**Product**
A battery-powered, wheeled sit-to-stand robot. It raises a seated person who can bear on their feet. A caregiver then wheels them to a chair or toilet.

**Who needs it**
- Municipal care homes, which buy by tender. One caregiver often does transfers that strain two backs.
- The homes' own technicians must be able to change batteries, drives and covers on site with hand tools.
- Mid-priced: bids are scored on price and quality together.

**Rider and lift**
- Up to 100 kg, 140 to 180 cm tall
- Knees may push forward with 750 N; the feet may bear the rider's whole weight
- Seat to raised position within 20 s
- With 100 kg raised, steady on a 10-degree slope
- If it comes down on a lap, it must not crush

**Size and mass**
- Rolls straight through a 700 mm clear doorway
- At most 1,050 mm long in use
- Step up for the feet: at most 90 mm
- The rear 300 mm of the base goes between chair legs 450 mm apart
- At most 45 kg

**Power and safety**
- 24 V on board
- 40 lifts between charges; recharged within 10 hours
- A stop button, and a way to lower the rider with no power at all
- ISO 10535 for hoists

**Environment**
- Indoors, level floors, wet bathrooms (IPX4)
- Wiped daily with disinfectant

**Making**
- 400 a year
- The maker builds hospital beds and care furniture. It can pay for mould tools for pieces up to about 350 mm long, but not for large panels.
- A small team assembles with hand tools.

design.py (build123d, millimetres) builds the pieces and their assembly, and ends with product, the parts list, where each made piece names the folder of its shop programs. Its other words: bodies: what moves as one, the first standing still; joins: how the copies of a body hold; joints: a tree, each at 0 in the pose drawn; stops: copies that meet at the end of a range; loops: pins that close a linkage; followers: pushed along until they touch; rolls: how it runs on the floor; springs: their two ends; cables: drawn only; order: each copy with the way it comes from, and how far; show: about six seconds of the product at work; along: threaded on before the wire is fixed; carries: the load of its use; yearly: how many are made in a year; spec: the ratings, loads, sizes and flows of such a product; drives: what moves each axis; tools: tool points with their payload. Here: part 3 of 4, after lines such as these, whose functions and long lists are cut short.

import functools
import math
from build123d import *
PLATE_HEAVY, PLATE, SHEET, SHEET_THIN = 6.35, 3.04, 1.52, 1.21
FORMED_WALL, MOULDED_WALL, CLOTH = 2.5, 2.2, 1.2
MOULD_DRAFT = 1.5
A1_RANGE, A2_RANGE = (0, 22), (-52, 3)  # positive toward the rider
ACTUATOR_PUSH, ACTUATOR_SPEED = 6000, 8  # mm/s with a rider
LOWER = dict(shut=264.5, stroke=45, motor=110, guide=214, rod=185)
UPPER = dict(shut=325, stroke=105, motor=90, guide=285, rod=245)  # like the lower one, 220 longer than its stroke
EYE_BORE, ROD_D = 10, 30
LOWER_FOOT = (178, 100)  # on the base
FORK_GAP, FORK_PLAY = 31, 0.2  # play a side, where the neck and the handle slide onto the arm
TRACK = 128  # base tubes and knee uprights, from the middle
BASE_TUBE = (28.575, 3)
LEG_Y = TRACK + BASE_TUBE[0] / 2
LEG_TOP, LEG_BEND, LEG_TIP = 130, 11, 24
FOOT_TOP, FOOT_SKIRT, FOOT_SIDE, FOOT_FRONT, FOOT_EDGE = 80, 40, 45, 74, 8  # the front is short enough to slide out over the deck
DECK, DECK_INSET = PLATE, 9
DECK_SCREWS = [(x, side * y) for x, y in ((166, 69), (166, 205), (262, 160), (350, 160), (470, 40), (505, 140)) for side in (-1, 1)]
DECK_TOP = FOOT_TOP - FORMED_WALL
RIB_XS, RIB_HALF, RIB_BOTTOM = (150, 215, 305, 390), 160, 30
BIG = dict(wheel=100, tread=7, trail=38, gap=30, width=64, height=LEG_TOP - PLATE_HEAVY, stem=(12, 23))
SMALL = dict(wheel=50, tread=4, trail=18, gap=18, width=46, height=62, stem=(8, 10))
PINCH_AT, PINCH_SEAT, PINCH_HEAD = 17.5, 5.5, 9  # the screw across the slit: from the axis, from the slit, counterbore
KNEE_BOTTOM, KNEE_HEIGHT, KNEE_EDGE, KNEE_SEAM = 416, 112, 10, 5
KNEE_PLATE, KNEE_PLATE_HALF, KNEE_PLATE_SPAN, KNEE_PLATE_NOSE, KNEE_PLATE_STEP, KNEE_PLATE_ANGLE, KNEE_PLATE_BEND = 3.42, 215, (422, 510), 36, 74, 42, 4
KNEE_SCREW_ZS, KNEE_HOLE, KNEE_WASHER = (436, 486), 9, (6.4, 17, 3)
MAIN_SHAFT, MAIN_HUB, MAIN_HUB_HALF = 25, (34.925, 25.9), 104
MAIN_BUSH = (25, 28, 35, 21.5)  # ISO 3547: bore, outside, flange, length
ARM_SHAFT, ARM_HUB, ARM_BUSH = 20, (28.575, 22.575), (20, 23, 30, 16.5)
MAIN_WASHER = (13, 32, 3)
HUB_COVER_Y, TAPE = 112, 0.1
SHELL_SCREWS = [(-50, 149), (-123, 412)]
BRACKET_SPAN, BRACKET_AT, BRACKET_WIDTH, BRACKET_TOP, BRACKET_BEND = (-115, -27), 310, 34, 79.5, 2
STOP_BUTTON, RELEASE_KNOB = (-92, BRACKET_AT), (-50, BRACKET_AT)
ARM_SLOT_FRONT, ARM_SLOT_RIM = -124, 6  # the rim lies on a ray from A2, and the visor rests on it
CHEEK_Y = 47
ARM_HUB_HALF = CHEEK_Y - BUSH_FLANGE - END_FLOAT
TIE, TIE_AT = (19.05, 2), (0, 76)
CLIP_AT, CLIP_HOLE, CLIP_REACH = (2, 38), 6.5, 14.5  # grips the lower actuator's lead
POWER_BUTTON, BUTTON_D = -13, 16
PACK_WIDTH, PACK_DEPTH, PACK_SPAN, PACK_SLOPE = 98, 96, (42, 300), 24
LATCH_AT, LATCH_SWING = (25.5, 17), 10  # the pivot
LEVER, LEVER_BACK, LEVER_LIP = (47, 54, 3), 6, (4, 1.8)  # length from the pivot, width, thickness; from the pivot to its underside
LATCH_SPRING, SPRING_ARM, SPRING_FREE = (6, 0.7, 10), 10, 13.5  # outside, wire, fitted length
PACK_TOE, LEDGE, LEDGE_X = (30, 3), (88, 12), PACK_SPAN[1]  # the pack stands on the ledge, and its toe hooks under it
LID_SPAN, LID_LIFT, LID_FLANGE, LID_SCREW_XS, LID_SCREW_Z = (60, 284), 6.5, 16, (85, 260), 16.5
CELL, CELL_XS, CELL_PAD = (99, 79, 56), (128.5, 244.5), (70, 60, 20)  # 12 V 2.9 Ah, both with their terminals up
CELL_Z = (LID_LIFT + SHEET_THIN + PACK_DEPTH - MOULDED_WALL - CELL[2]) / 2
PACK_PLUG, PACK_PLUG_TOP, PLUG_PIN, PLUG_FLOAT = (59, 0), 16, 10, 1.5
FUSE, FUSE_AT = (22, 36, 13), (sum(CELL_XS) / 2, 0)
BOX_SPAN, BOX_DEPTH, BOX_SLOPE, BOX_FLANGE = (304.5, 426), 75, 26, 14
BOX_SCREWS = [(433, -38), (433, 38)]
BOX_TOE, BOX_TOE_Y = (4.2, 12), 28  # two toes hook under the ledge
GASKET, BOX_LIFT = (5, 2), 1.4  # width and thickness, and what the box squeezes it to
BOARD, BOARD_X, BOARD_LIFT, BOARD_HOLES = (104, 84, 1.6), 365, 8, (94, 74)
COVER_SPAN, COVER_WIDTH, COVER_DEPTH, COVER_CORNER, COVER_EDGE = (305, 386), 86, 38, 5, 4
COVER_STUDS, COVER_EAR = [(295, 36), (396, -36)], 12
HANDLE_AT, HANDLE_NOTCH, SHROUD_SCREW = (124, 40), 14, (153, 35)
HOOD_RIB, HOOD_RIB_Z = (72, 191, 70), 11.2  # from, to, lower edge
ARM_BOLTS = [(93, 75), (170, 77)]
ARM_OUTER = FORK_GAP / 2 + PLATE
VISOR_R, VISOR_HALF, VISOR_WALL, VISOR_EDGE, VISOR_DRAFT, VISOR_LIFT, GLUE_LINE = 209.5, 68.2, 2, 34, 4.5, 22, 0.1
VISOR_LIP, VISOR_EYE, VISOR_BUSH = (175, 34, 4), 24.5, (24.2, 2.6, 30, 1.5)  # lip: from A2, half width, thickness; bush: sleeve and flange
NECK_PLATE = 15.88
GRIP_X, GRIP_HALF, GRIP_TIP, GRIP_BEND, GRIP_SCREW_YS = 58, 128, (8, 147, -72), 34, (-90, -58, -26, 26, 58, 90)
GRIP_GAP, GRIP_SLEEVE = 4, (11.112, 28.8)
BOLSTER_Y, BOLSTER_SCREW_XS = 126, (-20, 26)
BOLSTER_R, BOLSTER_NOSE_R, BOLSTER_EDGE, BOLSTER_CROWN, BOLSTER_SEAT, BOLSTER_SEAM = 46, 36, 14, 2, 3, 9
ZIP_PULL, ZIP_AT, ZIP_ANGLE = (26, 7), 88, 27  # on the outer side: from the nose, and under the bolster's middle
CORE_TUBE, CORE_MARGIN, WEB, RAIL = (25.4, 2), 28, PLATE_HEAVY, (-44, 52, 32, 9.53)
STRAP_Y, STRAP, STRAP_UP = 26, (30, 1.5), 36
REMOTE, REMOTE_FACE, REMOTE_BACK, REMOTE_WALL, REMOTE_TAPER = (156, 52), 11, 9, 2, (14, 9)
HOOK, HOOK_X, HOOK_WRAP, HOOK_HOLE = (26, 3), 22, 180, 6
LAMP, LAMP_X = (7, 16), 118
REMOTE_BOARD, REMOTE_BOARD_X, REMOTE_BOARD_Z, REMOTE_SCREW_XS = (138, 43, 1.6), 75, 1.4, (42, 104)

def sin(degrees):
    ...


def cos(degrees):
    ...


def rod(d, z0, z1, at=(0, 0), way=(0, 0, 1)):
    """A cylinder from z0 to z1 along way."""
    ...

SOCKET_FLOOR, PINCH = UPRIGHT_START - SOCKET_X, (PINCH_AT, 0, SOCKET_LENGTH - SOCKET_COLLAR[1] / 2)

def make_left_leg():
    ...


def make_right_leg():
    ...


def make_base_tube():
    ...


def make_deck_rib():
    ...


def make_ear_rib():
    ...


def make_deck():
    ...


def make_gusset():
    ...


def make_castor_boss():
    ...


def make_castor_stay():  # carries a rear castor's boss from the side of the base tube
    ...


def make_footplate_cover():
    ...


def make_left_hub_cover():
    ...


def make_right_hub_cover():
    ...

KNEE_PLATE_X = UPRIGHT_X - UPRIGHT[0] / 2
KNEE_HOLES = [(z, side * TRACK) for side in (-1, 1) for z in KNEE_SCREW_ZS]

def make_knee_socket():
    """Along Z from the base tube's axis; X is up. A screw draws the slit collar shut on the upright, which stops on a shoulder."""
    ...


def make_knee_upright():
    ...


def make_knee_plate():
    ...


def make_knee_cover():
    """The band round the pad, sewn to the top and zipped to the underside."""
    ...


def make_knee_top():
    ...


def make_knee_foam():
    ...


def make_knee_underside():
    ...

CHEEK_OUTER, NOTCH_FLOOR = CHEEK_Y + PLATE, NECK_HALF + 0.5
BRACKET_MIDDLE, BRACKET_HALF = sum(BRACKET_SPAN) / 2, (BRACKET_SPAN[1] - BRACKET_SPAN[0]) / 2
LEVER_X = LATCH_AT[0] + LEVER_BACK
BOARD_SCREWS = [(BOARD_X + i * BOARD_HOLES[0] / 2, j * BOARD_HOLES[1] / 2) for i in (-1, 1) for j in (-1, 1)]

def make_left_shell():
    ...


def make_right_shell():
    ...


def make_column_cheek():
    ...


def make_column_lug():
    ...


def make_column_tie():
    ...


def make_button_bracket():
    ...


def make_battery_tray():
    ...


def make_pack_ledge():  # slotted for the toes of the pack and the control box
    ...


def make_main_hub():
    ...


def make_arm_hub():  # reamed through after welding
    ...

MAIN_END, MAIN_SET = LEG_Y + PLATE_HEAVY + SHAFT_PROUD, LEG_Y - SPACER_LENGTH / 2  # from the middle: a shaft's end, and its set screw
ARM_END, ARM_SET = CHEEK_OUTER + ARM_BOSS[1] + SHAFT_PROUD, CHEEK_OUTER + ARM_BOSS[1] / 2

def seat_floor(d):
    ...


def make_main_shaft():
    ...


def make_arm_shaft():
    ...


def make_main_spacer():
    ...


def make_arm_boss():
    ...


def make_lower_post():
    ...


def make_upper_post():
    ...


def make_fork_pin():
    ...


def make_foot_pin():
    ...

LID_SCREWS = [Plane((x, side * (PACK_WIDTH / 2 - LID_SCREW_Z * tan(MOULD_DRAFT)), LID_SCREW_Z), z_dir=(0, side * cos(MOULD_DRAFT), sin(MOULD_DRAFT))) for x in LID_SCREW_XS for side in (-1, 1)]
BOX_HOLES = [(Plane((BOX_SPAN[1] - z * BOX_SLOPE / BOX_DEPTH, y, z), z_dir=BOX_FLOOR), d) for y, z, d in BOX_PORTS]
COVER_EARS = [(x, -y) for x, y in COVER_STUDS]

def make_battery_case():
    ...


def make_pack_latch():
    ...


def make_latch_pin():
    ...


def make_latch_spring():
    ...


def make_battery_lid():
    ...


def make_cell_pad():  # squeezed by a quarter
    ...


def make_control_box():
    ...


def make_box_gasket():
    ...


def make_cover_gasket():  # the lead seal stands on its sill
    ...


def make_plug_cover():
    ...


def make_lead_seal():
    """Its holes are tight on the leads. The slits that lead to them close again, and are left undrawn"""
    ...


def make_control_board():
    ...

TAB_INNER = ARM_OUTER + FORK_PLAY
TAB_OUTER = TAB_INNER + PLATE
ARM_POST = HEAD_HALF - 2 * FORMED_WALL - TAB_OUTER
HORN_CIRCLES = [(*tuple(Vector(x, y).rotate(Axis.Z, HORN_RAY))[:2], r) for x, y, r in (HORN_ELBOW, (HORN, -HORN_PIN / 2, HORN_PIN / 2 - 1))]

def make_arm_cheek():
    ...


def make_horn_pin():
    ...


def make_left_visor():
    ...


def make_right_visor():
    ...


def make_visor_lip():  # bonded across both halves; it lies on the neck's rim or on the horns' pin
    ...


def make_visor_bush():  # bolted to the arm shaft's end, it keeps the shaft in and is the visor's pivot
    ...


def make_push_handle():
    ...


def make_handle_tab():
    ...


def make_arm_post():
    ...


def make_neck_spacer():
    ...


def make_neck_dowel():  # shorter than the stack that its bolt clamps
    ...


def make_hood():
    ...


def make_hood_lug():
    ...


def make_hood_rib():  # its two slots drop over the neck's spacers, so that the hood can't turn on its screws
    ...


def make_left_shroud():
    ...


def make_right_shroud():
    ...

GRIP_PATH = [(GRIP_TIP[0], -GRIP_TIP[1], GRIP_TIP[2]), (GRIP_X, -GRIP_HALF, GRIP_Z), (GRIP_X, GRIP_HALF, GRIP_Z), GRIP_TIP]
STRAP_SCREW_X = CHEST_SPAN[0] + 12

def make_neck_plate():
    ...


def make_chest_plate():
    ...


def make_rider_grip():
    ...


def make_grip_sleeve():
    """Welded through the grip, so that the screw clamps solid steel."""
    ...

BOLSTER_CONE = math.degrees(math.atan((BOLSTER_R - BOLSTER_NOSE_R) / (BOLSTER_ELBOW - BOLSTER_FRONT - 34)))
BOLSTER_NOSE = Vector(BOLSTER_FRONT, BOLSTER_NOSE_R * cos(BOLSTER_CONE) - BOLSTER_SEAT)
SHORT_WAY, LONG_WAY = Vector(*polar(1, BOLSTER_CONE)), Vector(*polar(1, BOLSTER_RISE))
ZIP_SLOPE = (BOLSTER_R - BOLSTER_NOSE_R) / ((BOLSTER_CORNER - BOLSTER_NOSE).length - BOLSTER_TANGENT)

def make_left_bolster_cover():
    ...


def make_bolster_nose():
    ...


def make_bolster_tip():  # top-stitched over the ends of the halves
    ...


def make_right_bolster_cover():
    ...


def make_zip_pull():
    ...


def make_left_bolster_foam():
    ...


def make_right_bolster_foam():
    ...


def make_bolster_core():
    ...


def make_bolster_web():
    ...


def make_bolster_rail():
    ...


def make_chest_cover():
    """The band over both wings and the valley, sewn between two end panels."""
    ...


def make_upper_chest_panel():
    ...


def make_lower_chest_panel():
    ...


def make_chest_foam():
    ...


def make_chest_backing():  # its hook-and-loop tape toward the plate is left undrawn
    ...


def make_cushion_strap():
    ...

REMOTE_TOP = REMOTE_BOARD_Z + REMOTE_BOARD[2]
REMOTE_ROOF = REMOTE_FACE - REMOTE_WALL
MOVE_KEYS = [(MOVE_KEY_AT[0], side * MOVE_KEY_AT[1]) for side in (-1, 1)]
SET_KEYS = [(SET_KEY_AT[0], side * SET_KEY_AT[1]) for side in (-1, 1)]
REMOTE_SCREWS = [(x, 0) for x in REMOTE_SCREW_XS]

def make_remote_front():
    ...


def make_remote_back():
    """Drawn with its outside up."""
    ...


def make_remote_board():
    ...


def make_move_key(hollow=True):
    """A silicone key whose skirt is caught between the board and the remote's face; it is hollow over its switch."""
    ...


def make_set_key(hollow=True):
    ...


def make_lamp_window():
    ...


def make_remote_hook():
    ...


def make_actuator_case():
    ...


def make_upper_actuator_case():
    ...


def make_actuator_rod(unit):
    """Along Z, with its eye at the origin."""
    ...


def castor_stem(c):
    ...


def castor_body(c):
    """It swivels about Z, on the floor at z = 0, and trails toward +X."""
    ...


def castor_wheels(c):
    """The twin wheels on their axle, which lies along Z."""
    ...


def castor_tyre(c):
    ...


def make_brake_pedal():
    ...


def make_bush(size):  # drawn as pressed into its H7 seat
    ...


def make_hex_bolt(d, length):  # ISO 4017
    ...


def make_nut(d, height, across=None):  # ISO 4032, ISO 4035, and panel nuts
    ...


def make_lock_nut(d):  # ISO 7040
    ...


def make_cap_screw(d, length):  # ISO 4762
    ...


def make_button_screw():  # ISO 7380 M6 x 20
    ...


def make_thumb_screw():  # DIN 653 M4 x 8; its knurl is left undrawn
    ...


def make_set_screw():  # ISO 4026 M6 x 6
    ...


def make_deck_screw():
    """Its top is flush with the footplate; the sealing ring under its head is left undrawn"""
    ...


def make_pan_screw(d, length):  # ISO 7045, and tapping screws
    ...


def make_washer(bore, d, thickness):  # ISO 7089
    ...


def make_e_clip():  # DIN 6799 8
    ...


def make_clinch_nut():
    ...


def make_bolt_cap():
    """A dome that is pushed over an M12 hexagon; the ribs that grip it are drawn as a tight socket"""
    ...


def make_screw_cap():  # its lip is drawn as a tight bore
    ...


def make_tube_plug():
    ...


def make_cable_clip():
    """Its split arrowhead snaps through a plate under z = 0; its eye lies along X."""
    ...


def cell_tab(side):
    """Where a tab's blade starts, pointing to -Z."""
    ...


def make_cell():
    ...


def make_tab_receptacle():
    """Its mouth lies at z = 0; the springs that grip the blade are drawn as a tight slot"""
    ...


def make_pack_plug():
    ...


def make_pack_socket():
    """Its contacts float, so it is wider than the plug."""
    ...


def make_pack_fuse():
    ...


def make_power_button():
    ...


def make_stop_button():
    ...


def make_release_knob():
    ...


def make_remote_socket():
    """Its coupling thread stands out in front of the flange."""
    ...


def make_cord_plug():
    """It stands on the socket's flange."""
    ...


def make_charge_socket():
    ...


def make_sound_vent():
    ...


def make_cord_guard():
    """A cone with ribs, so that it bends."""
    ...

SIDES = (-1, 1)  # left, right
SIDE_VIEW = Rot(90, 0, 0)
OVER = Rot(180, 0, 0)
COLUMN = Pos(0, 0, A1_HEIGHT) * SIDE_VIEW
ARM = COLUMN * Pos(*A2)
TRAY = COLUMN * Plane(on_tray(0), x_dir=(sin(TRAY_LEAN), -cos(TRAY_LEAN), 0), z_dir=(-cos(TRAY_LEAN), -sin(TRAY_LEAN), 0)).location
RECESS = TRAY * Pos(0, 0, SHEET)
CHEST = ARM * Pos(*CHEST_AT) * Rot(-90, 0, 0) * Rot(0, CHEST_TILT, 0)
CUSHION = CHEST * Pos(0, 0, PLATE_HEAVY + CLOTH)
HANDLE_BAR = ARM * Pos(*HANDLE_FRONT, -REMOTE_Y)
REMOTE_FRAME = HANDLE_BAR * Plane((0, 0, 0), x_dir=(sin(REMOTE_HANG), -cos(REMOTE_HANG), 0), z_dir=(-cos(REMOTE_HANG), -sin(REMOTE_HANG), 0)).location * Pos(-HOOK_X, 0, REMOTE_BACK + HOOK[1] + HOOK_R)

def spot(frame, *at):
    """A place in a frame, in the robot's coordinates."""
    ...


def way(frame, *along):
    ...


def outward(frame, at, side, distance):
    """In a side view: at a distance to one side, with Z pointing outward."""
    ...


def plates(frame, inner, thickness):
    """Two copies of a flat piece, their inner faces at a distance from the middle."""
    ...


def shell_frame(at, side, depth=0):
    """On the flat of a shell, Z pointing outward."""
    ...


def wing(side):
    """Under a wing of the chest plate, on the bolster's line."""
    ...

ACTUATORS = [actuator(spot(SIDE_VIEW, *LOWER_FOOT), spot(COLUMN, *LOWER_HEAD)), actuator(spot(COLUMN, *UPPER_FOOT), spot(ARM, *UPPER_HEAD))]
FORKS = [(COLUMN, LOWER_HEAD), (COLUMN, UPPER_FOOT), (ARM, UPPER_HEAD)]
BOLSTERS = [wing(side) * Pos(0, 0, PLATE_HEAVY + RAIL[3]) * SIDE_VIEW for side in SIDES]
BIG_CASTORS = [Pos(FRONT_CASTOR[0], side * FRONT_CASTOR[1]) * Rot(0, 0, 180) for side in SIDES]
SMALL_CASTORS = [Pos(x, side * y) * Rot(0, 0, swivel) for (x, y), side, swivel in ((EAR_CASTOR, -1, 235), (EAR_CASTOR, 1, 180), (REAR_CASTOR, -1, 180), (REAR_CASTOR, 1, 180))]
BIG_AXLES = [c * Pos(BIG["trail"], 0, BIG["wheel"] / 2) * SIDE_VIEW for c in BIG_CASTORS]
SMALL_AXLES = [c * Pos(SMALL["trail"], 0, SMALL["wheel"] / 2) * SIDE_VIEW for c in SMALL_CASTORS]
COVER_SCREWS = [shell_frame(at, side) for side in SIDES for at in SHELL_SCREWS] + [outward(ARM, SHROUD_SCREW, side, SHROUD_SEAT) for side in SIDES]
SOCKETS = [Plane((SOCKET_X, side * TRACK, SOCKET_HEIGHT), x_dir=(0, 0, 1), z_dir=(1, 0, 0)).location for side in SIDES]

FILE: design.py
GRIP_ENDS = [CHEST * Plane(GRIP_PATH[a], z_dir=Vector(GRIP_PATH[a]) - Vector(GRIP_PATH[b])).location for a, b in ((0, 1), (3, 2))]
STOP_FRAME, KNOB_FRAME = (outward(COLUMN, at, 1, BRACKET_TOP) for at in (STOP_BUTTON, RELEASE_KNOB))
PLUG_COVER = TRAY * OVER * Pos(0, 0, BOX_LIFT)
VISOR_BOLTS = [outward(ARM, (0, 0), side, ARM_END + VISOR_BUSH[1] + VISOR_BUSH[3]) for side in SIDES]
KNEE_SCREWS = [Plane((KNEE_PLATE_X - KNEE_PLATE, y, z), z_dir=(-1, 0, 0)).location for z, y in KNEE_HOLES]
ZIP_PULLS = [b * Pos(BOLSTER_NOSE) * Rot(0, 0, BOLSTER_CONE) * Rot(90 + side * (90 - ZIP_ANGLE), 0, 0) * Pos(ZIP_AT, 0, BOLSTER_NOSE_R + ZIP_AT * ZIP_SLOPE) * Rot(0, -math.degrees(math.atan(ZIP_SLOPE)), 0) for b, side in zip(BOLSTERS, SIDES)]
BOX = RECESS * Pos(0, 0, BOX_LIFT)
LATCH = RECESS * Plane((LEVER_X, 0, LATCH_AT[1]), x_dir=(0, 0, 1), z_dir=(-1, 0, 0)).location
SPRING = LATCH * Pos(-SPRING_ARM, 0) * OVER
PORTS = [BOX * plane.location for plane, _ in BOX_HOLES]
CELLS = [RECESS * Pos(x, 0, CELL_Z + CELL[2] / 2) for x in CELL_XS]
RECEPTACLES = [cell * cell_tab(side) * Pos(0, 0, -1.5) for cell in CELLS for side in SIDES]
LID = RECESS * Pos(0, 0, LID_LIFT)
PACK_FUSE = LID * Pos(*FUSE_AT, SHEET_THIN)
SET_SCREWS = [outward(frame, (seat_floor(d) + 6, 0), side, at) * Rot(0, 90, 0) for frame, d, at in ((COLUMN, MAIN_SHAFT, MAIN_SET), (ARM, ARM_SHAFT, ARM_SET)) for side in SIDES]
STRAP_SCREWS = [CHEST * Pos(STRAP_SCREW_X, side * STRAP_Y, -STRAP[1]) for side in SIDES]
KNEE = Pos(0, 0, KNEE_BOTTOM)

if __name__ == "__main__":
    def copies(piece, places):
        return [place * piece for place in places]

    fork_pin, cover_screw = make_fork_pin(), make_pan_screw(5, 16)
    assembly = Compound(children=[
        COLUMN * Pos(0, 0, LEG_Y) * make_left_leg(),  # Left leg-1
        COLUMN * Pos(0, 0, -LEG_Y) * make_right_leg(),  # Right leg-1
        *copies(make_base_tube(), [Pos(0, side * TRACK) * SIDE_VIEW for side in SIDES]),  # Base tube
        *copies(make_ear_rib(), [Plane.YZ.offset(x).location for x in RIB_XS[:2]]),  # Ear rib
        *copies(make_deck_rib(), [Plane.YZ.offset(x).location for x in RIB_XS[2:]]),  # Deck rib
        Pos(0, 0, DECK_TOP - DECK) * make_deck(),  # Deck-1
        Pos(0, PLATE_HEAVY / 2) * SIDE_VIEW * make_gusset(),  # Gusset-1
        *copies(make_castor_boss(), [c * Pos(0, 0, SMALL["height"]) for c in SMALL_CASTORS]),  # Castor boss
        *copies(make_castor_stay(), plates(SIDE_VIEW, TRACK - BASE_TUBE[0] / 2 - PLATE_HEAVY, PLATE_HEAVY)),  # Castor stay
        *copies(make_knee_socket(), SOCKETS),  # Knee socket
        Location() * make_footplate_cover(),  # Footplate cover-1
        *copies(make_deck_screw(), [Pos(*at, FOOT_TOP) for at in DECK_SCREWS]),  # Deck screw
        *copies(castor_stem(BIG), BIG_CASTORS),  # Front castor stem
        *copies(castor_body(BIG), BIG_CASTORS),  # Front castor body
        *copies(make_brake_pedal(), BIG_CASTORS),  # Brake pedal
        *copies(castor_wheels(BIG), BIG_AXLES),  # Front wheels
        *copies(castor_tyre(BIG), [a * turn for a in BIG_AXLES for turn in (Location(), OVER)]),  # Front tyre
        *copies(castor_stem(SMALL), SMALL_CASTORS),  # Small castor stem
        *copies(castor_body(SMALL), SMALL_CASTORS),  # Small castor body
        *copies(castor_wheels(SMALL), SMALL_AXLES),  # Small wheels
        *copies(castor_tyre(SMALL), [a * turn for a in SMALL_AXLES for turn in (Location(), OVER)]),  # Small tyre
        *copies(make_lock_nut(12), [c * Pos(0, 0, LEG_TOP) for c in BIG_CASTORS]),  # Castor nut
        *copies(make_bolt_cap(), [c * Pos(0, 0, LEG_TOP) for c in BIG_CASTORS] + [outward(COLUMN, (0, 0), side, MAIN_END + MAIN_WASHER[2]) for side in SIDES]),  # Bolt cap
        *copies(make_hex_bolt(12, 25), [outward(COLUMN, (0, 0), side, MAIN_END + MAIN_WASHER[2]) for side in SIDES]),  # Main bolt
        *copies(make_washer(*MAIN_WASHER), [outward(COLUMN, (0, 0), side, MAIN_END) for side in SIDES]),  # Main washer
        *copies(make_set_screw(), SET_SCREWS),  # Set screw
        COLUMN * make_main_shaft(),  # Main shaft-1
        *copies(make_main_spacer(), [outward(COLUMN, (0, 0), side, LEG_Y) * OVER for side in SIDES]),  # Main spacer
        COLUMN * Pos(0, 0, LEG_Y - TAPE) * make_left_hub_cover(),  # Left hub cover-1
        COLUMN * Pos(0, 0, TAPE - LEG_Y) * make_right_hub_cover(),  # Right hub cover-1
        *copies(make_knee_upright(), [Pos(0, side * TRACK) * SIDE_VIEW for side in SIDES]),  # Knee upright
        Plane((KNEE_PLATE_X + KNEE_PLATE_STEP, 0, 0), x_dir=(0, 0, 1), z_dir=(-1, 0, 0)).location * make_knee_plate(),  # Knee plate-1
        KNEE * make_knee_foam(),  # Knee foam-1
        KNEE * make_knee_cover(),  # Knee cover-1
        KNEE * make_knee_top(),  # Knee top-1
        KNEE * Pos(0, 0, -CLOTH) * make_knee_underside(),  # Knee underside-1
        *copies(make_cap_screw(5, 16), [s * Pos(*PINCH) * Pos(0, PINCH_SEAT) * Rot(-90, 0, 0) for s in SOCKETS]),  # Knee screw
        *copies(make_washer(*KNEE_WASHER), KNEE_SCREWS),  # Pad washer
        *copies(make_button_screw(), [s * Pos(0, 0, KNEE_WASHER[2]) for s in KNEE_SCREWS]),  # Pad screw
        ACTUATORS[0][0] * make_actuator_case(),  # Actuator case-1
        ACTUATORS[0][1] * make_actuator_rod(LOWER),  # Actuator rod-1
        ACTUATORS[1][0] * make_upper_actuator_case(),  # Upper actuator case-1
        ACTUATORS[1][1] * make_actuator_rod(UPPER),  # Upper actuator rod-1
        outward(SIDE_VIEW, LOWER_FOOT, -1, ROD_D / 2 + 0.2) * OVER * make_foot_pin(),  # Foot pin-1
        *copies(fork_pin, [outward(frame, at, -1, ARM_OUTER + 0.2) * OVER for frame, at in FORKS]),  # Fork pin
        *copies(make_e_clip(), [outward(frame, at, 1, ARM_OUTER + 0.22) for frame, at in FORKS] + [outward(SIDE_VIEW, LOWER_FOOT, 1, ROD_D / 2 + 0.22)]),  # E-clip
        COLUMN * make_main_hub(),  # Main hub-1
        *copies(make_bush(MAIN_BUSH), [outward(COLUMN, (0, 0), side, MAIN_HUB_HALF) for side in SIDES]),  # Main bush
        *copies(make_column_lug(), plates(COLUMN, FORK_GAP / 2, PLATE)),  # Column lug
        *copies(make_column_cheek(), plates(COLUMN, CHEEK_Y, PLATE)),  # Column cheek
        COLUMN * Pos(*TIE_AT) * make_column_tie(),  # Column tie-1
        outward(COLUMN, (BRACKET_MIDDLE, BRACKET_AT), 1, BRACKET_TOP) * OVER * Rot(0, 0, -90) * make_button_bracket(),  # Button bracket-1
        outward(COLUMN, CLIP_AT, 1, ARM_OUTER) * make_cable_clip(),  # Cable clip-1
        TRAY * make_battery_tray(),  # Battery tray-1
        RECESS * Plane.YZ.offset(LEDGE_X).location * make_pack_ledge(),  # Pack ledge-1
        *copies(make_lower_post(), [shell_frame(SHELL_SCREWS[0], side, FORMED_WALL) for side in SIDES]),  # Lower post
        *copies(make_upper_post(), [shell_frame(SHELL_SCREWS[1], side, FORMED_WALL) for side in SIDES]),  # Upper post
        COLUMN * make_left_shell(),  # Left shell-1

        COLUMN * make_right_shell(),  # Right shell-1
        *copies(cover_screw, COVER_SCREWS),  # Cover screw
        *copies(make_screw_cap(), COVER_SCREWS),  # Screw cap
        *copies(make_clinch_nut(), [TRAY * Pos(*at) * OVER for at in BOX_SCREWS]),  # Clinch nut
        *copies(make_washer(3, 4.2, BOARD_LIFT), [TRAY * Pos(*at) for at in BOARD_SCREWS]),  # Standoff
        RECESS * Pos(*PACK_PLUG) * make_pack_plug(),  # Pack plug-1
        TRAY * Pos(BOARD_X, 0, BOARD_LIFT) * make_control_board(),  # Control board-1
        *copies(make_pan_screw(3, 6), [TRAY * Pos(*at, BOARD_LIFT + BOARD[2]) for at in BOARD_SCREWS]),  # Board screw
        RECESS * Pos(sum(BOX_SPAN) / 2, 0) * make_box_gasket(),  # Box gasket-1
        BOX * make_control_box(),  # Control box-1
        *copies(rod(4, 0, 10), [RECESS * Pos(*at) * OVER for at in COVER_STUDS]),  # Cover stud
        TRAY * OVER * Pos(sum(COVER_SPAN) / 2, 0) * make_cover_gasket(),  # Cover gasket-1
        PLUG_COVER * make_plug_cover(),  # Plug cover-1
        PLUG_COVER * Plane((COVER_SPAN[1] - MOULDED_WALL, 0, 0), x_dir=(0, -1, 0), z_dir=(-cos(MOULD_DRAFT), 0, -sin(MOULD_DRAFT))).location * make_lead_seal(),  # Lead seal-1
        *copies(make_nut(4, 3.2), [PLUG_COVER * Pos(*at, MOULDED_WALL) for at in COVER_EARS]),  # Cover nut
        PORTS[0] * make_remote_socket(),  # Remote socket-1
        PORTS[0] * Pos(0, 0, 2) * make_cord_plug(),  # Cord plug-1
        PORTS[1] * make_charge_socket(),  # Charging socket-1
        PORTS[1] * Pos(0, 0, -MOULDED_WALL) * OVER * make_nut(8, 4),  # Socket nut-1
        PORTS[2] * Pos(0, 0, -MOULDED_WALL) * OVER * make_sound_vent(),  # Sound vent-1
        *copies(make_pan_screw(4, 10), [BOX * Pos(*at, MOULDED_WALL) for at in BOX_SCREWS]),  # Case screw
        RECESS * make_battery_case(),  # Battery case-1
        LATCH * make_pack_latch(),  # Pack latch-1
        LATCH * Pos(0, 0, LEVER_BACK) * SIDE_VIEW * make_latch_pin(),  # Latch pin-1
        SPRING * make_latch_spring(),  # Latch spring-1
        LID * make_battery_lid(),  # Battery lid-1
        LID * Pos(*PACK_PLUG) * make_pack_socket(),  # Pack socket-1
        PACK_FUSE * make_pack_fuse(),  # Pack fuse-1
        *copies(make_cell(), CELLS),  # Battery block
        *copies(make_tab_receptacle(), RECEPTACLES),  # Tab receptacle
        *copies(make_cell_pad(), [RECESS * Pos(x, 0, z) for x in CELL_XS for z in (LID_LIFT + SHEET_THIN, PACK_DEPTH - MOULDED_WALL - CELL_PAD[2])]),  # Cell pad
        *copies(make_pan_screw(2.9, 6.5), [RECESS * p.location for p in LID_SCREWS]),  # Lid screw
        RECESS * Pos(POWER_BUTTON, 0) * make_power_button(),  # Power button-1
        STOP_FRAME * make_stop_button(),  # Stop button-1
        KNOB_FRAME * make_release_knob(),  # Release knob-1
        *copies(make_nut(BUTTON_D, 3, 19), [TRAY * Pos(POWER_BUTTON, 0) * OVER, STOP_FRAME * Pos(0, 0, -SHEET) * OVER, TRAY * Pos(*PACK_PLUG) * OVER, LID * Pos(*PACK_PLUG, SHEET_THIN), KNOB_FRAME * Pos(0, 0, -SHEET) * OVER, PORTS[0] * Pos(0, 0, -MOULDED_WALL) * OVER]),  # Panel nut
        ARM * make_arm_shaft(),  # Arm shaft-1
        *copies(make_arm_boss(), [outward(ARM, (0, 0), side, CHEEK_OUTER) for side in SIDES]),  # Arm boss
        *copies(make_visor_bush(), [outward(ARM, (0, 0), side, ARM_END) for side in SIDES]),  # Visor bush
        *copies(make_hex_bolt(8, 16), VISOR_BOLTS),  # Shaft bolt
        ARM * make_left_visor(),  # Left visor-1
        ARM * make_right_visor(),  # Right visor-1
        ARM * Rot(0, 0, ARM_SLOT_RIM) * Rot(-90, 0, 0) * make_visor_lip(),  # Visor lip-1
        ARM * make_arm_hub(),  # Arm hub-1
        *copies(make_bush(ARM_BUSH), [outward(ARM, (0, 0), side, ARM_HUB_HALF) for side in SIDES]),  # Arm bush
        *copies(make_arm_cheek(), plates(ARM, FORK_GAP / 2, PLATE)),  # Arm cheek
        ARM * Pos(*HORN_CIRCLES[1][:2]) * make_horn_pin(),  # Horn pin-1
        ARM * make_push_handle(),  # Push handle-1
        *copies(make_handle_tab(), plates(ARM, TAB_INNER, PLATE)),  # Handle tab
        *copies(make_arm_post(), [outward(ARM, SHROUD_SCREW, side, TAB_OUTER + ARM_POST) for side in SIDES]),  # Arm post
        *copies(make_neck_spacer(), [outward(ARM, at, side, NECK_PLATE / 2) for at in ARM_BOLTS for side in SIDES]),  # Neck spacer
        *copies(make_neck_dowel(), [ARM * Pos(*at) for at in ARM_BOLTS]),  # Neck dowel
        *copies(make_hex_bolt(10, 60), [outward(ARM, at, -1, TAB_OUTER) for at in ARM_BOLTS]),  # Arm bolt
        *copies(make_lock_nut(10), [outward(ARM, at, 1, TAB_OUTER) for at in ARM_BOLTS]),  # Arm nut
        ARM * make_hood(),  # Hood-1
        *copies(make_hood_lug(), plates(ARM, TAB_OUTER + ARM_POST, FORMED_WALL)),  # Hood lug
        *copies(make_hood_rib(), plates(ARM, HOOD_RIB_Z, FORMED_WALL)),  # Hood rib
        ARM * make_left_shroud(),  # Left shroud-1
        ARM * make_right_shroud(),  # Right shroud-1
        ARM * Pos(0, 0, -NECK_PLATE / 2) * make_neck_plate(),  # Neck plate-1
        CHEST * make_chest_plate(),  # Chest plate-1
        CHEST * make_rider_grip(),  # Rider grip-1
        *copies(make_tube_plug(), GRIP_ENDS),  # Tube plug
        *copies(make_grip_sleeve(), [CHEST * Pos(GRIP_X, y) * OVER for y in GRIP_SCREW_YS]),  # Grip sleeve
        *copies(make_cap_screw(6, 35), [CHEST * Pos(GRIP_X, y, -GRIP_SLEEVE[1]) * OVER for y in GRIP_SCREW_YS]),  # Grip screw
        *copies(make_bolster_rail(), [wing(side) * Pos(0, 0, PLATE_HEAVY) for side in SIDES]),  # Bolster rail
        *copies(make_bolster_web(), [b * Pos(0, 0, -WEB / 2) for b in BOLSTERS]),  # Bolster web
        *copies(make_bolster_core(), BOLSTERS),  # Bolster core
        *copies(make_left_bolster_foam(), BOLSTERS),  # Left bolster foam
        *copies(make_right_bolster_foam(), BOLSTERS),  # Right bolster foam
        *copies(make_left_bolster_cover(), BOLSTERS),  # Left bolster cover
        *copies(make_right_bolster_cover(), BOLSTERS),  # Right bolster cover
        *copies(make_bolster_nose(), BOLSTERS),  # Bolster nose
        *copies(make_bolster_tip(), BOLSTERS),  # Bolster tip
        *copies(make_zip_pull(), ZIP_PULLS),  # Zip pull
        *copies(make_washer(8.4, 16, 1.6), [wing(side) * Pos(x, 0) * OVER for side in SIDES for x in BOLSTER_SCREW_XS]),  # Bolster washer
        *copies(make_cap_screw(8, 16), [wing(side) * Pos(x, 0, -1.6) * OVER for side in SIDES for x in BOLSTER_SCREW_XS]),  # Bolster screw
        CUSHION * Pos(0, 0, -CLOTH) * make_chest_backing(),  # Chest backing-1
        CUSHION * make_chest_foam(),  # Chest foam-1
        CUSHION * make_chest_cover(),  # Chest cover-1
        CUSHION * make_upper_chest_panel(),  # Upper chest panel-1
        CUSHION * make_lower_chest_panel(),  # Lower chest panel-1
        *copies(make_cushion_strap(), [s * Rot(0, 0, 90) for s in STRAP_SCREWS]),  # Cushion strap
        *copies(make_washer(4.3, 9, 0.8), [s * OVER for s in STRAP_SCREWS]),  # Strap washer
        *copies(make_thumb_screw(), [s * OVER * Pos(0, 0, 0.8) for s in STRAP_SCREWS]),  # Strap screw
        REMOTE_FRAME * make_remote_front(),  # Remote front-1
        REMOTE_FRAME * OVER * make_remote_back(),  # Remote back-1
        REMOTE_FRAME * Pos(REMOTE_BOARD_X, 0, REMOTE_BOARD_Z) * make_remote_board(),  # Remote board-1
        *copies(make_move_key(), [REMOTE_FRAME * Pos(*at, REMOTE_TOP) for at in MOVE_KEYS]),  # Move key
        *copies(make_set_key(), [REMOTE_FRAME * Pos(*at, REMOTE_TOP) for at in SET_KEYS]),  # Set key
        REMOTE_FRAME * Pos(LAMP_X, 0, REMOTE_ROOF) * make_lamp_window(),  # Lamp window-1
        *copies(make_pan_screw(2.2, 9.5), [REMOTE_FRAME * Pos(*at, -1.4) * OVER for at in REMOTE_SCREWS]),  # Remote screw
        REMOTE_FRAME * Pos(REMOTE[0], 0) * Rot(0, 90, 0) * make_cord_guard(),  # Cord guard-1
        REMOTE_FRAME * Plane((HOOK_X + 1, 0, -REMOTE_BACK), x_dir=(0, -1, 0), z_dir=(0, 0, -1)).location * make_remote_hook(),  # Remote hook-1
    ])

WHITE, BLUE, GREY, TAN, BLACK = "#eeeeec", "#b4c8ec", "#a8aeac", "#c49a5c", "#161616"
STEEL, STRONG, STAINLESS = "mild steel S235", "structural steel S355", "stainless steel 304"


def made(material, finish, *names):
    return {name: {"folder": name.lower().replace(" ", "_"), "material": material, "finish": finish} for name in names}


def bought(name, finish, material, grams, **more):
    return {"bought": name, "finish": finish, "material": material, "grams": grams, **more}


def thread(male, d, pitch, z0, z1):
    return [{"male": male, "d": d, "pitch": pitch, "from": [0, 0, z0], "to": [0, 0, z1]}]


FRONT_UNIT, SMALL_UNIT = "twin-wheel castor 100 mm with pedal brake, 100 kg, M12 stem", "twin-wheel castor 50 mm, 75 kg, M8 stem"
ACTUATOR_UNIT = "care-bed linear actuator 24 V 6 A, 6000 N at 6 mm/s, 10 mm/s free, shut {shut}, stroke {stroke}, potentiometer 10k, reed pulse sensor, limit switches, IPX4, "
LOWER_UNIT = ACTUATOR_UNIT.format(**LOWER) + "worm and self-locking lead screw"
UPPER_UNIT = ACTUATOR_UNIT.format(**UPPER) + "worm with wrap-spring brake, lead screw that runs back, push-only safety spline, speed-braked quick release for emergency lowering"

PIECES = {
    **made(STRONG, WHITE + " paint", "Left leg", "Right leg", "Base tube", "Ear rib", "Deck rib", "Deck", "Gusset", "Column lug", "Column cheek", "Arm cheek", "Main hub", "Arm hub", "Handle tab", "Knee socket", "Castor stay"),
    **made(STEEL, WHITE + " paint", "Castor boss", "Main spacer", "Arm boss", "Column tie", "Battery tray", "Pack ledge", "Lower post", "Upper post", "Arm post", "Button bracket", "Horn pin", "Push handle", "Rider grip", "Grip sleeve"),
    **made(STEEL, BLACK + " paint", "Neck spacer"),
    **made(STRONG, BLACK + " paint", "Neck plate", "Chest plate", "Bolster rail", "Bolster core", "Bolster web"),
    **made("steel C45", "chrome", "Main shaft", "Arm shaft"),
    **made("alloy steel 42CrMo4", "zinc steel", "Foot pin", "Fork pin"),
    **made("steel C45", "zinc steel", "Neck dowel"),
    **made(STAINLESS, "stainless steel", "Latch pin", "Latch spring"),
    **made("galvanised steel DX51D", "zinc steel", "Battery lid"),
    **made(STRONG, "chrome", "Knee upright"),
    **made(STRONG, "zinc steel", "Knee plate"),
    **made(STEEL, "zinc steel", "Visor bush"),
    **made("ABS", WHITE + " plastic", "Left shell", "Right shell", "Left shroud", "Right shroud", "Hood lug", "Hood rib", "Left visor", "Right visor", "Visor lip"),
    **made("ABS", BLUE + " plastic", "Footplate cover", "Hood", "Left hub cover", "Right hub cover"),
    **made("ABS V0", GREY + " plastic", "Battery case", "Control box", "Plug cover"),
    **made("PA6-GF30", GREY + " plastic", "Pack latch"),
    **made("ABS", GREY + " plastic", "Remote front", "Remote back", "Remote hook"),
    **made("silicone", "#d0306c plastic", "Move key"),
    **made("silicone", "#8c928e plastic", "Set key"),
    **made("acrylic", "#30c040 plastic", "Lamp window"),
    **made("FR4", "green", "Control board", "Remote board"),
    **made("foam", "#e6dcb4 plastic", "Knee foam", "Chest foam", "Left bolster foam", "Right bolster foam", "Cell pad"),
    **made("foam", BLACK + " plastic", "Box gasket", "Cover gasket", "Lead seal"),
    # The covers are sewn from panels of polyurethane-coated stretch knit, which bears disinfectants; their seam allowances are left undrawn
    **made("fabric", TAN + " plastic", "Knee cover", "Knee top", "Knee underside", "Chest cover", "Upper chest panel", "Lower chest panel", "Chest backing", "Left bolster cover", "Right bolster cover", "Bolster nose", "Bolster tip"),
    **made("fabric", BLACK + " plastic", "Cushion strap", "Zip pull"),
    "Actuator case": bought(LOWER_UNIT, GREY + " plastic", "PA6-GF30", 1650),
    "Actuator rod": bought(LOWER_UNIT, "stainless steel", STAINLESS, 450),
    "Upper actuator case": bought(UPPER_UNIT, GREY + " plastic", "PA6-GF30", 1850),
    "Upper actuator rod": bought(UPPER_UNIT, "stainless steel", STAINLESS, 550),
    "Release knob": bought("spring-return pull knob with Bowden cable, M16 bush", "#c81e1e plastic", "PA6", 60, threads=thread(True, BUTTON_D, 1, -12, 0)),
    "Front castor stem": bought(FRONT_UNIT, "zinc steel", STEEL, 70, threads=thread(True, 12, 1.75, BIG["height"] + BIG["stem"][1], BIG["height"])),
    "Front castor body": bought(FRONT_UNIT, WHITE + " plastic", "PA6-GF30", 220),
    "Brake pedal": bought(FRONT_UNIT, "#484a50 plastic", "PA6-GF30", 20),
    "Front wheels": bought(FRONT_UNIT, "#dcdcdc plastic", "PA6", 190),
    "Front tyre": bought(FRONT_UNIT, "#3c3c40 plastic", "PA6", 35),
    "Small castor stem": bought(SMALL_UNIT, "zinc steel", STEEL, 20, threads=thread(True, 8, 1.25, SMALL["height"] + SMALL["stem"][1], SMALL["height"])),
    "Small castor body": bought(SMALL_UNIT, WHITE + " plastic", "PA6-GF30", 35),
    "Small wheels": bought(SMALL_UNIT, "#dcdcdc plastic", "PA6", 40),
    "Small tyre": bought(SMALL_UNIT, "#3c3c40 plastic", "PA6", 7),
    "Main bush": bought("flanged plain bush 25 x 28 x 21.5, PTFE-lined", "bronze", "phosphor bronze", 24),
    "Arm bush": bought("flanged plain bush 20 x 23 x 16.5, PTFE-lined", "bronze", "phosphor bronze", 16),
    "Battery block": bought("sealed lead-acid battery 12 V 2.9 Ah, 4.8 mm tabs", "#202020 plastic", "ABS", 1100),
    "Power button": bought("latching push button 16 mm with white lamp, 24 V 3 A", "#f4f8ff plastic", "PC", 14, threads=thread(True, BUTTON_D, 1, -14, 0)),
    "Stop button": bought("emergency stop button 16 mm, latching, NC contact 24 V 3 A", "#c81e1e plastic", "PA6", 22, threads=thread(True, BUTTON_D, 1, -14, 0)),
    "Pack plug": bought("panel plug, 2 poles, 24 V 20 A, blind-mating, M16", "black plastic", "PA6", 14, threads=thread(True, BUTTON_D, 1, -9, 0)),
    "Pack socket": bought("panel socket, 2 poles, 24 V 20 A, touch-proof, its contacts floating 1.5 each way, M16", "black plastic", "PA6", 12, threads=thread(True, BUTTON_D, 1, 8, 0)),
    "Pack fuse": bought("in-line holder with a 20 A mini blade fuse", "black plastic", "PA6", 12),
    "Tab receptacle": bought("fully insulated push-on receptacle 4.8 x 0.8, crimped", "#3060c0 plastic", "PA6", 1),
    "Panel nut": bought("panel nut M16 x 1, 19 across flats", "chrome", "brass C360", 3, threads=thread(False, BUTTON_D, 1, 0, 3)),
    "Bolt cap": bought("push-on cap for M12 hexagon", WHITE + " plastic", "HDPE", 4),
    "Screw cap": bought("push-on cap for M5 pan head", WHITE + " plastic", "HDPE", 1),
    "Tube plug": bought("rubber plug for 22 mm tube", WHITE + " plastic", "rubber", 5),
    "Cable clip": bought("push-mount cable clip, cord grip for 6 mm", WHITE + " plastic", "PA6", 1),
    "Cord guard": bought("cord guard, moulded onto its 4.5 mm cord", GREY + " plastic", "rubber", 2),
    "Remote socket": bought("round panel socket GX16, 7 poles, keyed, with leads", "chrome", "zinc", 10, threads=thread(True, BUTTON_D, 1, -8, 0) + thread(True, BUTTON_D, 1, 8, 2)),
    "Cord plug": bought("round cable plug GX16, 7 poles, keyed, with cord grip", "chrome", "zinc", 16, threads=thread(False, BUTTON_D, 1, 0, 6.5)),
    "Charging socket": {"bought": "JACK 5.5x2.1"},
    "Sound vent": bought("self-adhesive acoustic vent 10 mm, water-repellent mesh, IPX4", BLACK + " plastic", "fabric", 0.1),
    "Main washer": bought("large washer 13 x 32 x 3", WHITE + " paint", STEEL, 16),
    "Pad washer": bought("thick washer DIN 7349, 6.4 x 17 x 3", "zinc steel", STEEL, 5),
    "Strap screw": bought("knurled thumb screw DIN 653 M4 x 8", "blackened steel", STEEL, 6, threads=thread(True, 4, 0.7, 0, -8)),
    "Deck screw": bought("countersunk screw M3 x 6, hexagon socket, with a sealing ring under its head", "stainless steel", STAINLESS, 0.4, threads=thread(True, 3, 0.5, -6, -1.65)),
    "Socket nut": {"bought": "ISO4035 M8x1"},
    "Castor nut": {"bought": "ISO7040 M12"},
    "Arm bolt": {"bought": "ISO4017 M10x60"},
    "Arm nut": {"bought": "ISO7040 M10"},
    # The next eight, and the small castors' stems, carry a patch of thread locker that is left undrawn
    "Main bolt": {"bought": "ISO4017 M12x25"},
    "Shaft bolt": {"bought": "ISO4017 M8x16"},
    "Set screw": {"bought": "ISO4026 M6x6"},
    "Knee screw": {"bought": "ISO4762 M5x16"},
    "Pad screw": {"bought": "ISO7380 M6x20"},
    "Cover nut": {"bought": "ISO4032 M4"},
    "Grip screw": {"bought": "ISO4762 M6x35", "finish": "blackened steel"},
    "Bolster screw": {"bought": "ISO4762 M8x16", "finish": "blackened steel"},
    "Bolster washer": {"bought": "ISO7089 M8", "finish": "blackened steel"},
    "Strap washer": {"bought": "ISO7089 M4", "finish": "blackened steel"},
    "Cover screw": {"bought": "ISO7045 M5x16"},
    "Case screw": {"bought": "ISO7045 M4x10"},
    "Board screw": {"bought": "ISO7045 M3x6"},
    "Lid screw": {"bought": "TAPPING 2.9x6.5"},
    "Remote screw": {"bought": "TAPPING 2.2x9.5"},
    "Clinch nut": {"bought": "CLINCH M4"},
    "Cover stud": {"bought": "STUD M4x10"},
    "Standoff": {"bought": "STANDOFF M3x8"},
    "E-clip": {"bought": "DIN6799 8"},
}

UP, DOWN, REAR, FRONT, LEFT, RIGHT = (0, 0, 1), (0, 0, -1), (1, 0, 0), (-1, 0, 0), (0, -1, 0), (0, 1, 0)
OUT_OF_RECESS, OFF_CHEST, UNDER_CHEST, OUT_OF_REMOTE = way(TRAY, 0, 0, 1), way(CHEST, 0, 0, 1), way(CHEST, 0, 0, -1), way(REMOTE_FRAME, 0, 0, 1)


def each(name, *numbers):
    """Copies of a piece: the first so many, or those numbered."""
    return [f"{name}-{n}" for n in (range(1, numbers[0] + 1) if len(numbers) == 1 else numbers)]


def first(*names):
    return [f"{name}-1" for name in names]


def put(names, along=None, travel=40):
    return {"put": [names] if isinstance(names, str) else names, **({"from": list(along), "travel": travel} if along else {})}


def pair(name, travel=40, start=1):
    """The left copy from the left, then the right one from the right."""
    return [put(f"{name}-{start}", LEFT, travel), put(f"{name}-{start + 1}", RIGHT, travel)]


def group(name, steps, along, travel):
    return [{"group": name, "steps": steps}, put("@" + name, along, travel)]


def hinge(name, on, moves, at, axis=RIGHT, **more):
    return {"name": name, "type": "hinge", "on": on, "moves": moves, "at": list(at), "axis": list(axis), **more}


def drive(joint, unit, pivot, foot, head, span):
    """An actuator's torque at its shortest lever and its speed at the longest."""
    ends = [Vector(*head).rotate(Axis.Z, -angle) for angle in range(span[0], span[1] + 1)]
    levers = [abs(end.cross((end + Vector(*pivot) - Vector(*foot)).normalized()).Z) for end in ends]
    torque = math.floor(ACTUATOR_PUSH * min(levers) / 1000)
    return {"joint": joint, "by": first(f"{unit} case", f"{unit} rod"), "rated": torque, "peak": torque, "speed": round(math.degrees(ACTUATOR_SPEED / max(levers)), 1), "brake": True}


CASTORS = [("Front", n + 1, c, a) for n, (c, a) in enumerate(zip(BIG_CASTORS, BIG_AXLES))] + [("Small", n + 1, c, a) for n, (c, a) in enumerate(zip(SMALL_CASTORS, SMALL_AXLES))]
SWIVELS = {f"{size.lower()} swivel {n}": [f"{size} castor body-{n}"] + [f"Brake pedal-{n}"] * (size == "Front") for size, n, _, _ in CASTORS}
WHEELS = {f"{size.lower()} wheel {n}": [f"{size} wheels-{n}", *each(f"{size} tyre", 2 * n - 1, 2 * n)] for size, n, _, _ in CASTORS}

PACK = first("Battery case", "Battery lid", "Pack socket", "Pack fuse", "Latch pin", "Latch spring") + ["Panel nut-4", *each("Battery block", 2)] + [c for name in ("Cell pad", "Tab receptacle", "Lid screw") for c in each(name, 4)]
BODIES = {
    "base": first("Deck"),
    "column": first("Main hub", "Column tie", "Cable clip", "Battery tray", "Left shell", "Right shell", "Control board", "Control box", "Box gasket", "Remote socket", "Cord plug", "Charging socket", "Socket nut", "Sound vent", "Pack ledge", "Pack plug", "Power button", "Stop button", "Release knob", "Arm shaft", "Button bracket", "Plug cover", "Cover gasket", "Lead seal")
    + [c for name in ("Main bush", "Column lug", "Column cheek", "Arm boss", "Lower post", "Upper post", "Visor bush", "Shaft bolt", "Fork pin", "E-clip", "Clinch nut", "Case screw", "Cover stud", "Cover nut") for c in each(name, 2)]
    + [c for name in ("Cover screw", "Screw cap", "Standoff", "Board screw") for c in each(name, 4)] + each("Set screw", 3, 4) + each("Panel nut", 1, 2, 3, 5, 6) + PACK,
    "latch": first("Pack latch"),
    "visor": first("Left visor", "Right visor", "Visor lip"),
    "arm": first("Arm hub", "Horn pin", "Push handle", "Hood", "Left shroud", "Right shroud", "Neck plate", "Chest plate", "Rider grip", "Chest backing", "Chest foam", "Chest cover", "Upper chest panel", "Lower chest panel") + ["Fork pin-3", "E-clip-3", *each("Cover screw", 5, 6), *each("Screw cap", 5, 6)]
    + [c for name in ("Arm bush", "Arm cheek", "Handle tab", "Arm post", "Neck dowel", "Arm bolt", "Arm nut", "Hood lug", "Hood rib", "Tube plug", "Cushion strap", "Strap washer", "Strap screw") for c in each(name, 2)]
    + [c for name in ("Bolster rail", "Bolster web", "Bolster core", "Left bolster foam", "Right bolster foam", "Left bolster cover", "Right bolster cover", "Bolster nose", "Bolster tip", "Zip pull") for c in each(name, 2)]
    + [c for name in ("Neck spacer", "Bolster washer", "Bolster screw") for c in each(name, 4)] + each("Grip sleeve", 6) + each("Grip screw", 6),
    "lower case": first("Actuator case"), "lower rod": first("Actuator rod"), "upper case": first("Upper actuator case"), "upper rod": first("Upper actuator rod"),
    "remote": first("Remote front", "Remote back", "Remote board", "Lamp window", "Cord guard", "Remote hook") + each("Move key", 2) + each("Set key", 2) + each("Remote screw", 2),
    **SWIVELS, **WHEELS,
}

JOINTS = [hinge("A1", "base", "column", COLUMN.position, range=A1_RANGE), hinge("A2", "column", "arm", ARM.position, range=A2_RANGE), hinge("remote swing", "arm", "remote", HANDLE_BAR.position, slack=True, lifts_off=True, holds_by="hand")]
JOINTS += [hinge("latch", "column", "latch", spot(LATCH, 0, 0, LEVER_BACK), way(LATCH, 0, -1, 0), range=(0, LATCH_SWING)), hinge("visor", "column", "visor", ARM.position, range=(-VISOR_LIFT, 0))]
for name, on, unit, (case, eye) in zip(("lower", "upper"), ("base", "column"), (LOWER, UPPER), ACTUATORS):
    out = (eye.position - case.position).length - unit["shut"]
    JOINTS += [hinge(f"{name} rock", on, f"{name} case", case.position), {"name": f"{name} stroke", "type": "slide", "on": f"{name} case", "moves": f"{name} rod", "at": list(spot(case, 0, 0, unit["guide"] - 10)), "axis": list(way(case, 0, 0, 1)), "range": [-out, unit["stroke"] - out]}]
for (_, _, castor, axle), swivel, wheel in zip(CASTORS, SWIVELS, WHEELS):
    JOINTS += [hinge(swivel, "base", swivel, spot(castor, 0, 0, 1.8 * axle.position.Z), UP), hinge(wheel, swivel, wheel, axle.position, way(axle, 0, 0, 1))]

RIBS = each("Ear rib", 2) + each("Deck rib", 2)
# Arc welds
WELDS = [(f"Base tube-{n}", other) for n, leg in ((1, "Left leg-1"), (2, "Right leg-1")) for other in (leg, f"Knee socket-{n}", f"Castor stay-{n}", *RIBS)]
WELDS += [("Main spacer-1", "Left leg-1"), ("Main spacer-2", "Right leg-1")] + [(f"Castor stay-{n}", other) for n in (1, 2) for other in ("Deck-1", RIBS[-1], f"Castor boss-{n + 2}")]
WELDS += [("Deck-1", c) for c in RIBS + each("Castor boss", 4)] + [("Gusset-1", c) for c in each("Ear rib", 2) + ["Deck-1"]]
WELDS += [(a, b) for a in first("Main hub", "Column tie") for b in each("Column lug", 2) + each("Column cheek", 2)]
WELDS += [(a.format(n), b.format(n)) for n in (1, 2) for a, b in (("Column cheek-{}", "Battery tray-1"), ("Column cheek-{}", "Arm boss-{}"), ("Column cheek-{}", "Lower post-{}"), ("Column cheek-{}", "Upper post-{}"), ("Arm cheek-{}", "Arm hub-1"), ("Arm cheek-{}", "Horn pin-1"), ("Handle tab-{}", "Push handle-1"), ("Handle tab-{}", "Arm post-{}"), ("Bolster web-{}", "Bolster rail-{}"), ("Bolster web-{}", "Bolster core-{}"))]
WELDS += [("Neck plate-1", "Chest plate-1"), ("Pack ledge-1", "Battery tray-1"), ("Button bracket-1", "Column cheek-2"), *[(c, "Rider grip-1") for c in each("Grip sleeve", 6)], *[(c, "Neck plate-1") for c in each("Neck spacer", 4)]]
PRESSED = [(a.format(n), b.format(n)) for n in (1, 2) for a, b in (("Main bush-{}", "Main hub-1"), ("Arm bush-{}", "Arm hub-1"), ("Bolt cap-{}", "Castor nut-{}"), ("Tube plug-{}", "Rider grip-1"))]
PRESSED += [("Bolt cap-3", "Main bolt-1"), ("Bolt cap-4", "Main bolt-2"), *zip(each("Screw cap", 6), each("Cover screw", 6))]
PRESSED += [(c, "Battery tray-1") for c in each("Clinch nut", 2) + each("Standoff", 4) + each("Cover stud", 2)] + [("Latch pin-1", "Battery case-1")] + [(f"Tab receptacle-{n}", f"Battery block-{(n + 1) // 2}") for n in (1, 2, 3, 4)]
GLUED = [("Knee foam-1", "Knee plate-1"), ("Knee underside-1", "Knee foam-1"), ("Chest foam-1", "Chest backing-1"), ("Lamp window-1", "Remote front-1"), ("Remote hook-1", "Remote back-1"), ("Box gasket-1", "Battery tray-1"), *[(c, "Hood-1") for c in each("Hood lug", 2) + each("Hood rib", 2)]]
GLUED += [(f"{side} bolster foam-{n}", f"Bolster core-{n}") for side in ("Left", "Right") for n in (1, 2)] + [(f"Cell pad-{n}", f"Battery block-{(n + 1) // 2}") for n in (1, 2, 3, 4)] + [(c, "Battery lid-1") for c in each("Cell pad", 1, 3)]
GLUED += [("Left visor-1", "Right visor-1"), ("Visor lip-1", "Left visor-1"), ("Visor lip-1", "Right visor-1"), ("Cover gasket-1", "Battery tray-1"), ("Lead seal-1", "Plug cover-1"), ("Sound vent-1", "Control box-1")]
GLUED += [("Left hub cover-1", "Left leg-1"), ("Right hub cover-1", "Right leg-1"), ("Pack fuse-1", "Battery lid-1")]
SEWN = [("Knee cover-1", c) for c in first("Knee top", "Knee underside")] + [(a, b) for a in first("Chest cover", "Chest backing") for b in first("Upper chest panel", "Lower chest panel")] + [("Chest cover-1", "Chest backing-1")]
SEWN += [(c, "Upper chest panel-1") for c in each("Cushion strap", 2)] + [(f"Left bolster cover-{n}", f"Right bolster cover-{n}") for n in (1, 2)]
SEWN += [(f"{side} bolster cover-{n}", f"Bolster {end}-{n}") for side in ("Left", "Right") for end in ("nose", "tip") for n in (1, 2)] + [("Zip pull-1", "Left bolster cover-1"), ("Zip pull-2", "Right bolster cover-2")]
CLAMPED = list(zip(each("Knee socket", 2), each("Knee upright", 2)))

BASE_STEPS = [
    put(RIBS[0]), put(each("Base tube", 2), FRONT, 320), *[put(c, REAR, 260) for c in RIBS[1:]], put("Left leg-1", LEFT), put("Right leg-1", RIGHT), put(each("Main spacer", 2), UP), put(each("Knee socket", 2), REAR), put(each("Castor stay", 2), UP),
    put("Deck-1", UP, 60), put("Gusset-1", UP, 90), put(each("Castor boss", 4), DOWN), put("Footplate cover-1", UP, 90), put(each("Deck screw", 12), UP, 20),
    *[put([f"{size} castor stem-{n}", *SWIVELS[s], *WHEELS[w]], DOWN) for (size, n, _, _), s, w in zip(CASTORS, SWIVELS, WHEELS)], put(each("Castor nut", 2), UP), put(each("Bolt cap", 2), UP),
]
CARRIER_STEPS = [
    put("Chest plate-1"), put("Neck plate-1", UNDER_CHEST), put(each("Neck spacer", 1, 3), LEFT, 20), put(each("Neck spacer", 2, 4), RIGHT, 20),
    *[step for n, frame in enumerate(BOLSTERS, 1) for step in (
        *group(f"bolster {n}", [put(f"Bolster rail-{n}"), put(f"Bolster web-{n}", way(frame, 0, 1, 0)), put(f"Bolster core-{n}", way(frame, 0, 1, 0)),
                                *[put(f"{half} bolster {layer}-{n}", way(frame, 0, 0, z), 60) for layer in ("foam", "cover") for half, z in (("Left", 1), ("Right", -1))],
                                put(f"Bolster nose-{n}", way(frame, -1, 0, 0), 20), put(f"Bolster tip-{n}", way(frame, *LONG_WAY), 20), put(f"Zip pull-{n}", way(ZIP_PULLS[n - 1], 0, 0, 1), 20)], way(frame, 0, 1, 0), 40),
        put(each("Bolster washer", 2 * n - 1, 2 * n), way(frame, 0, -1, 0), 20), put(each("Bolster screw", 2 * n - 1, 2 * n), way(frame, 0, -1, 0), 30))],
    *group("grip", [put("Rider grip-1"), put(each("Grip sleeve", 6), UNDER_CHEST), *[put(f"Tube plug-{n + 1}", way(end, 0, 0, 1), 20) for n, end in enumerate(GRIP_ENDS)]], UNDER_CHEST, 120),
    put(each("Grip screw", 6), UNDER_CHEST, 120),
]

COLUMN_STEPS = [
    put("Main hub-1"), *pair("Column lug", 110), *pair("Column cheek", 80), *pair("Arm boss", 20), put("Column tie-1", LEFT, 120), put("Battery tray-1", OUT_OF_RECESS), put("Pack ledge-1", OUT_OF_RECESS, 90), *pair("Lower post"), *pair("Upper post"), put("Button bracket-1", RIGHT), *pair("Main bush"),
    put(each("Clinch nut", 2), -OUT_OF_RECESS, 10), put(each("Standoff", 4), -OUT_OF_RECESS, 12), put(each("Cover stud", 2), OUT_OF_RECESS, 15), put("Cover gasket-1", -OUT_OF_RECESS, 12), put(first("Power button", "Pack plug"), OUT_OF_RECESS), put(each("Panel nut", 1, 3), -OUT_OF_RECESS, 26),
    put(first("Stop button", "Release knob"), RIGHT), put("Panel nut-2", LEFT, 40), {"put": ["Panel nut-5"], "path": [[0, -23.5, 0], [0, 0, 40]]},
    {"put": ["Cable clip-1"], "path": [[0, 7, 0], [80, 0, 0]]},
    put("Box gasket-1", OUT_OF_RECESS, 90), put("Control board-1", OUT_OF_RECESS, 90), put(each("Board screw", 4), OUT_OF_RECESS),
    {"group": "control box", "steps": [put("Control box-1"), put(first("Remote socket", "Charging socket"), way(PORTS[0], 0, 0, 1)), put(["Panel nut-6", "Socket nut-1", "Sound vent-1"], way(PORTS[0], 0, 0, -1), 15)]},
    {"put": ["@control box"], "path": [list(way(RECESS, BOX_TOE[0], 0, 0)), list(90 * OUT_OF_RECESS)]}, put(each("Case screw", 2), OUT_OF_RECESS),
    {"put": first("Upper actuator case", "Upper actuator rod"), "path": [[0, 0, 35], [170, 0, 0]]}, put("Fork pin-2", LEFT, 80), put("E-clip-2", REAR, 20),
    *group("arm frame", [put("Arm hub-1"), *pair("Arm cheek"), put("Horn pin-1", REAR, 20), *pair("Arm bush")], (0.8, 0, 0.6), 200),
    put("Arm shaft-1", LEFT, 130), put(each("Set screw", 3, 4), REAR, 20), put("Fork pin-3", LEFT, 60), put("E-clip-3", FRONT, 20),
    *group("chest carrier", CARRIER_STEPS, UP, 60), put(each("Neck dowel", 2), LEFT),
    *group("handle", [put("Push handle-1"), put(each("Handle tab", 2), UP, 60), *pair("Arm post", 30)], (-0.6, 0, 0.8), 110), put(each("Arm bolt", 2), LEFT, 70), put(each("Arm nut", 2), RIGHT, 20),
]
PACK_STEPS = [
    put("Battery lid-1"), put("Pack socket-1", -OUT_OF_RECESS, 20), *[put(names, OUT_OF_RECESS, 100) for names in ("Panel nut-4", "Pack fuse-1", each("Cell pad", 1, 3), each("Battery block", 2), each("Cell pad", 2, 4))], put(each("Tab receptacle", 4), -OUT_OF_RECESS, 12),
    *group("battery case", [put("Battery case-1"), {"group": "latch", "steps": [put("Pack latch-1"), put("Latch spring-1", way(SPRING, 0, 0, 1), 10)]},
                            {"put": ["@latch"], "path": [list(way(LATCH, 0, 0, LEVER_LIP[1] + 0.2)), list(-80 * OUT_OF_RECESS)]}, put("Latch pin-1", LEFT, 100)], OUT_OF_RECESS, 100),
    *[put(f"Lid screw-{n + 1}", way(RECESS * p.location, 0, 0, 1), 12) for n, p in enumerate(LID_SCREWS)],
]
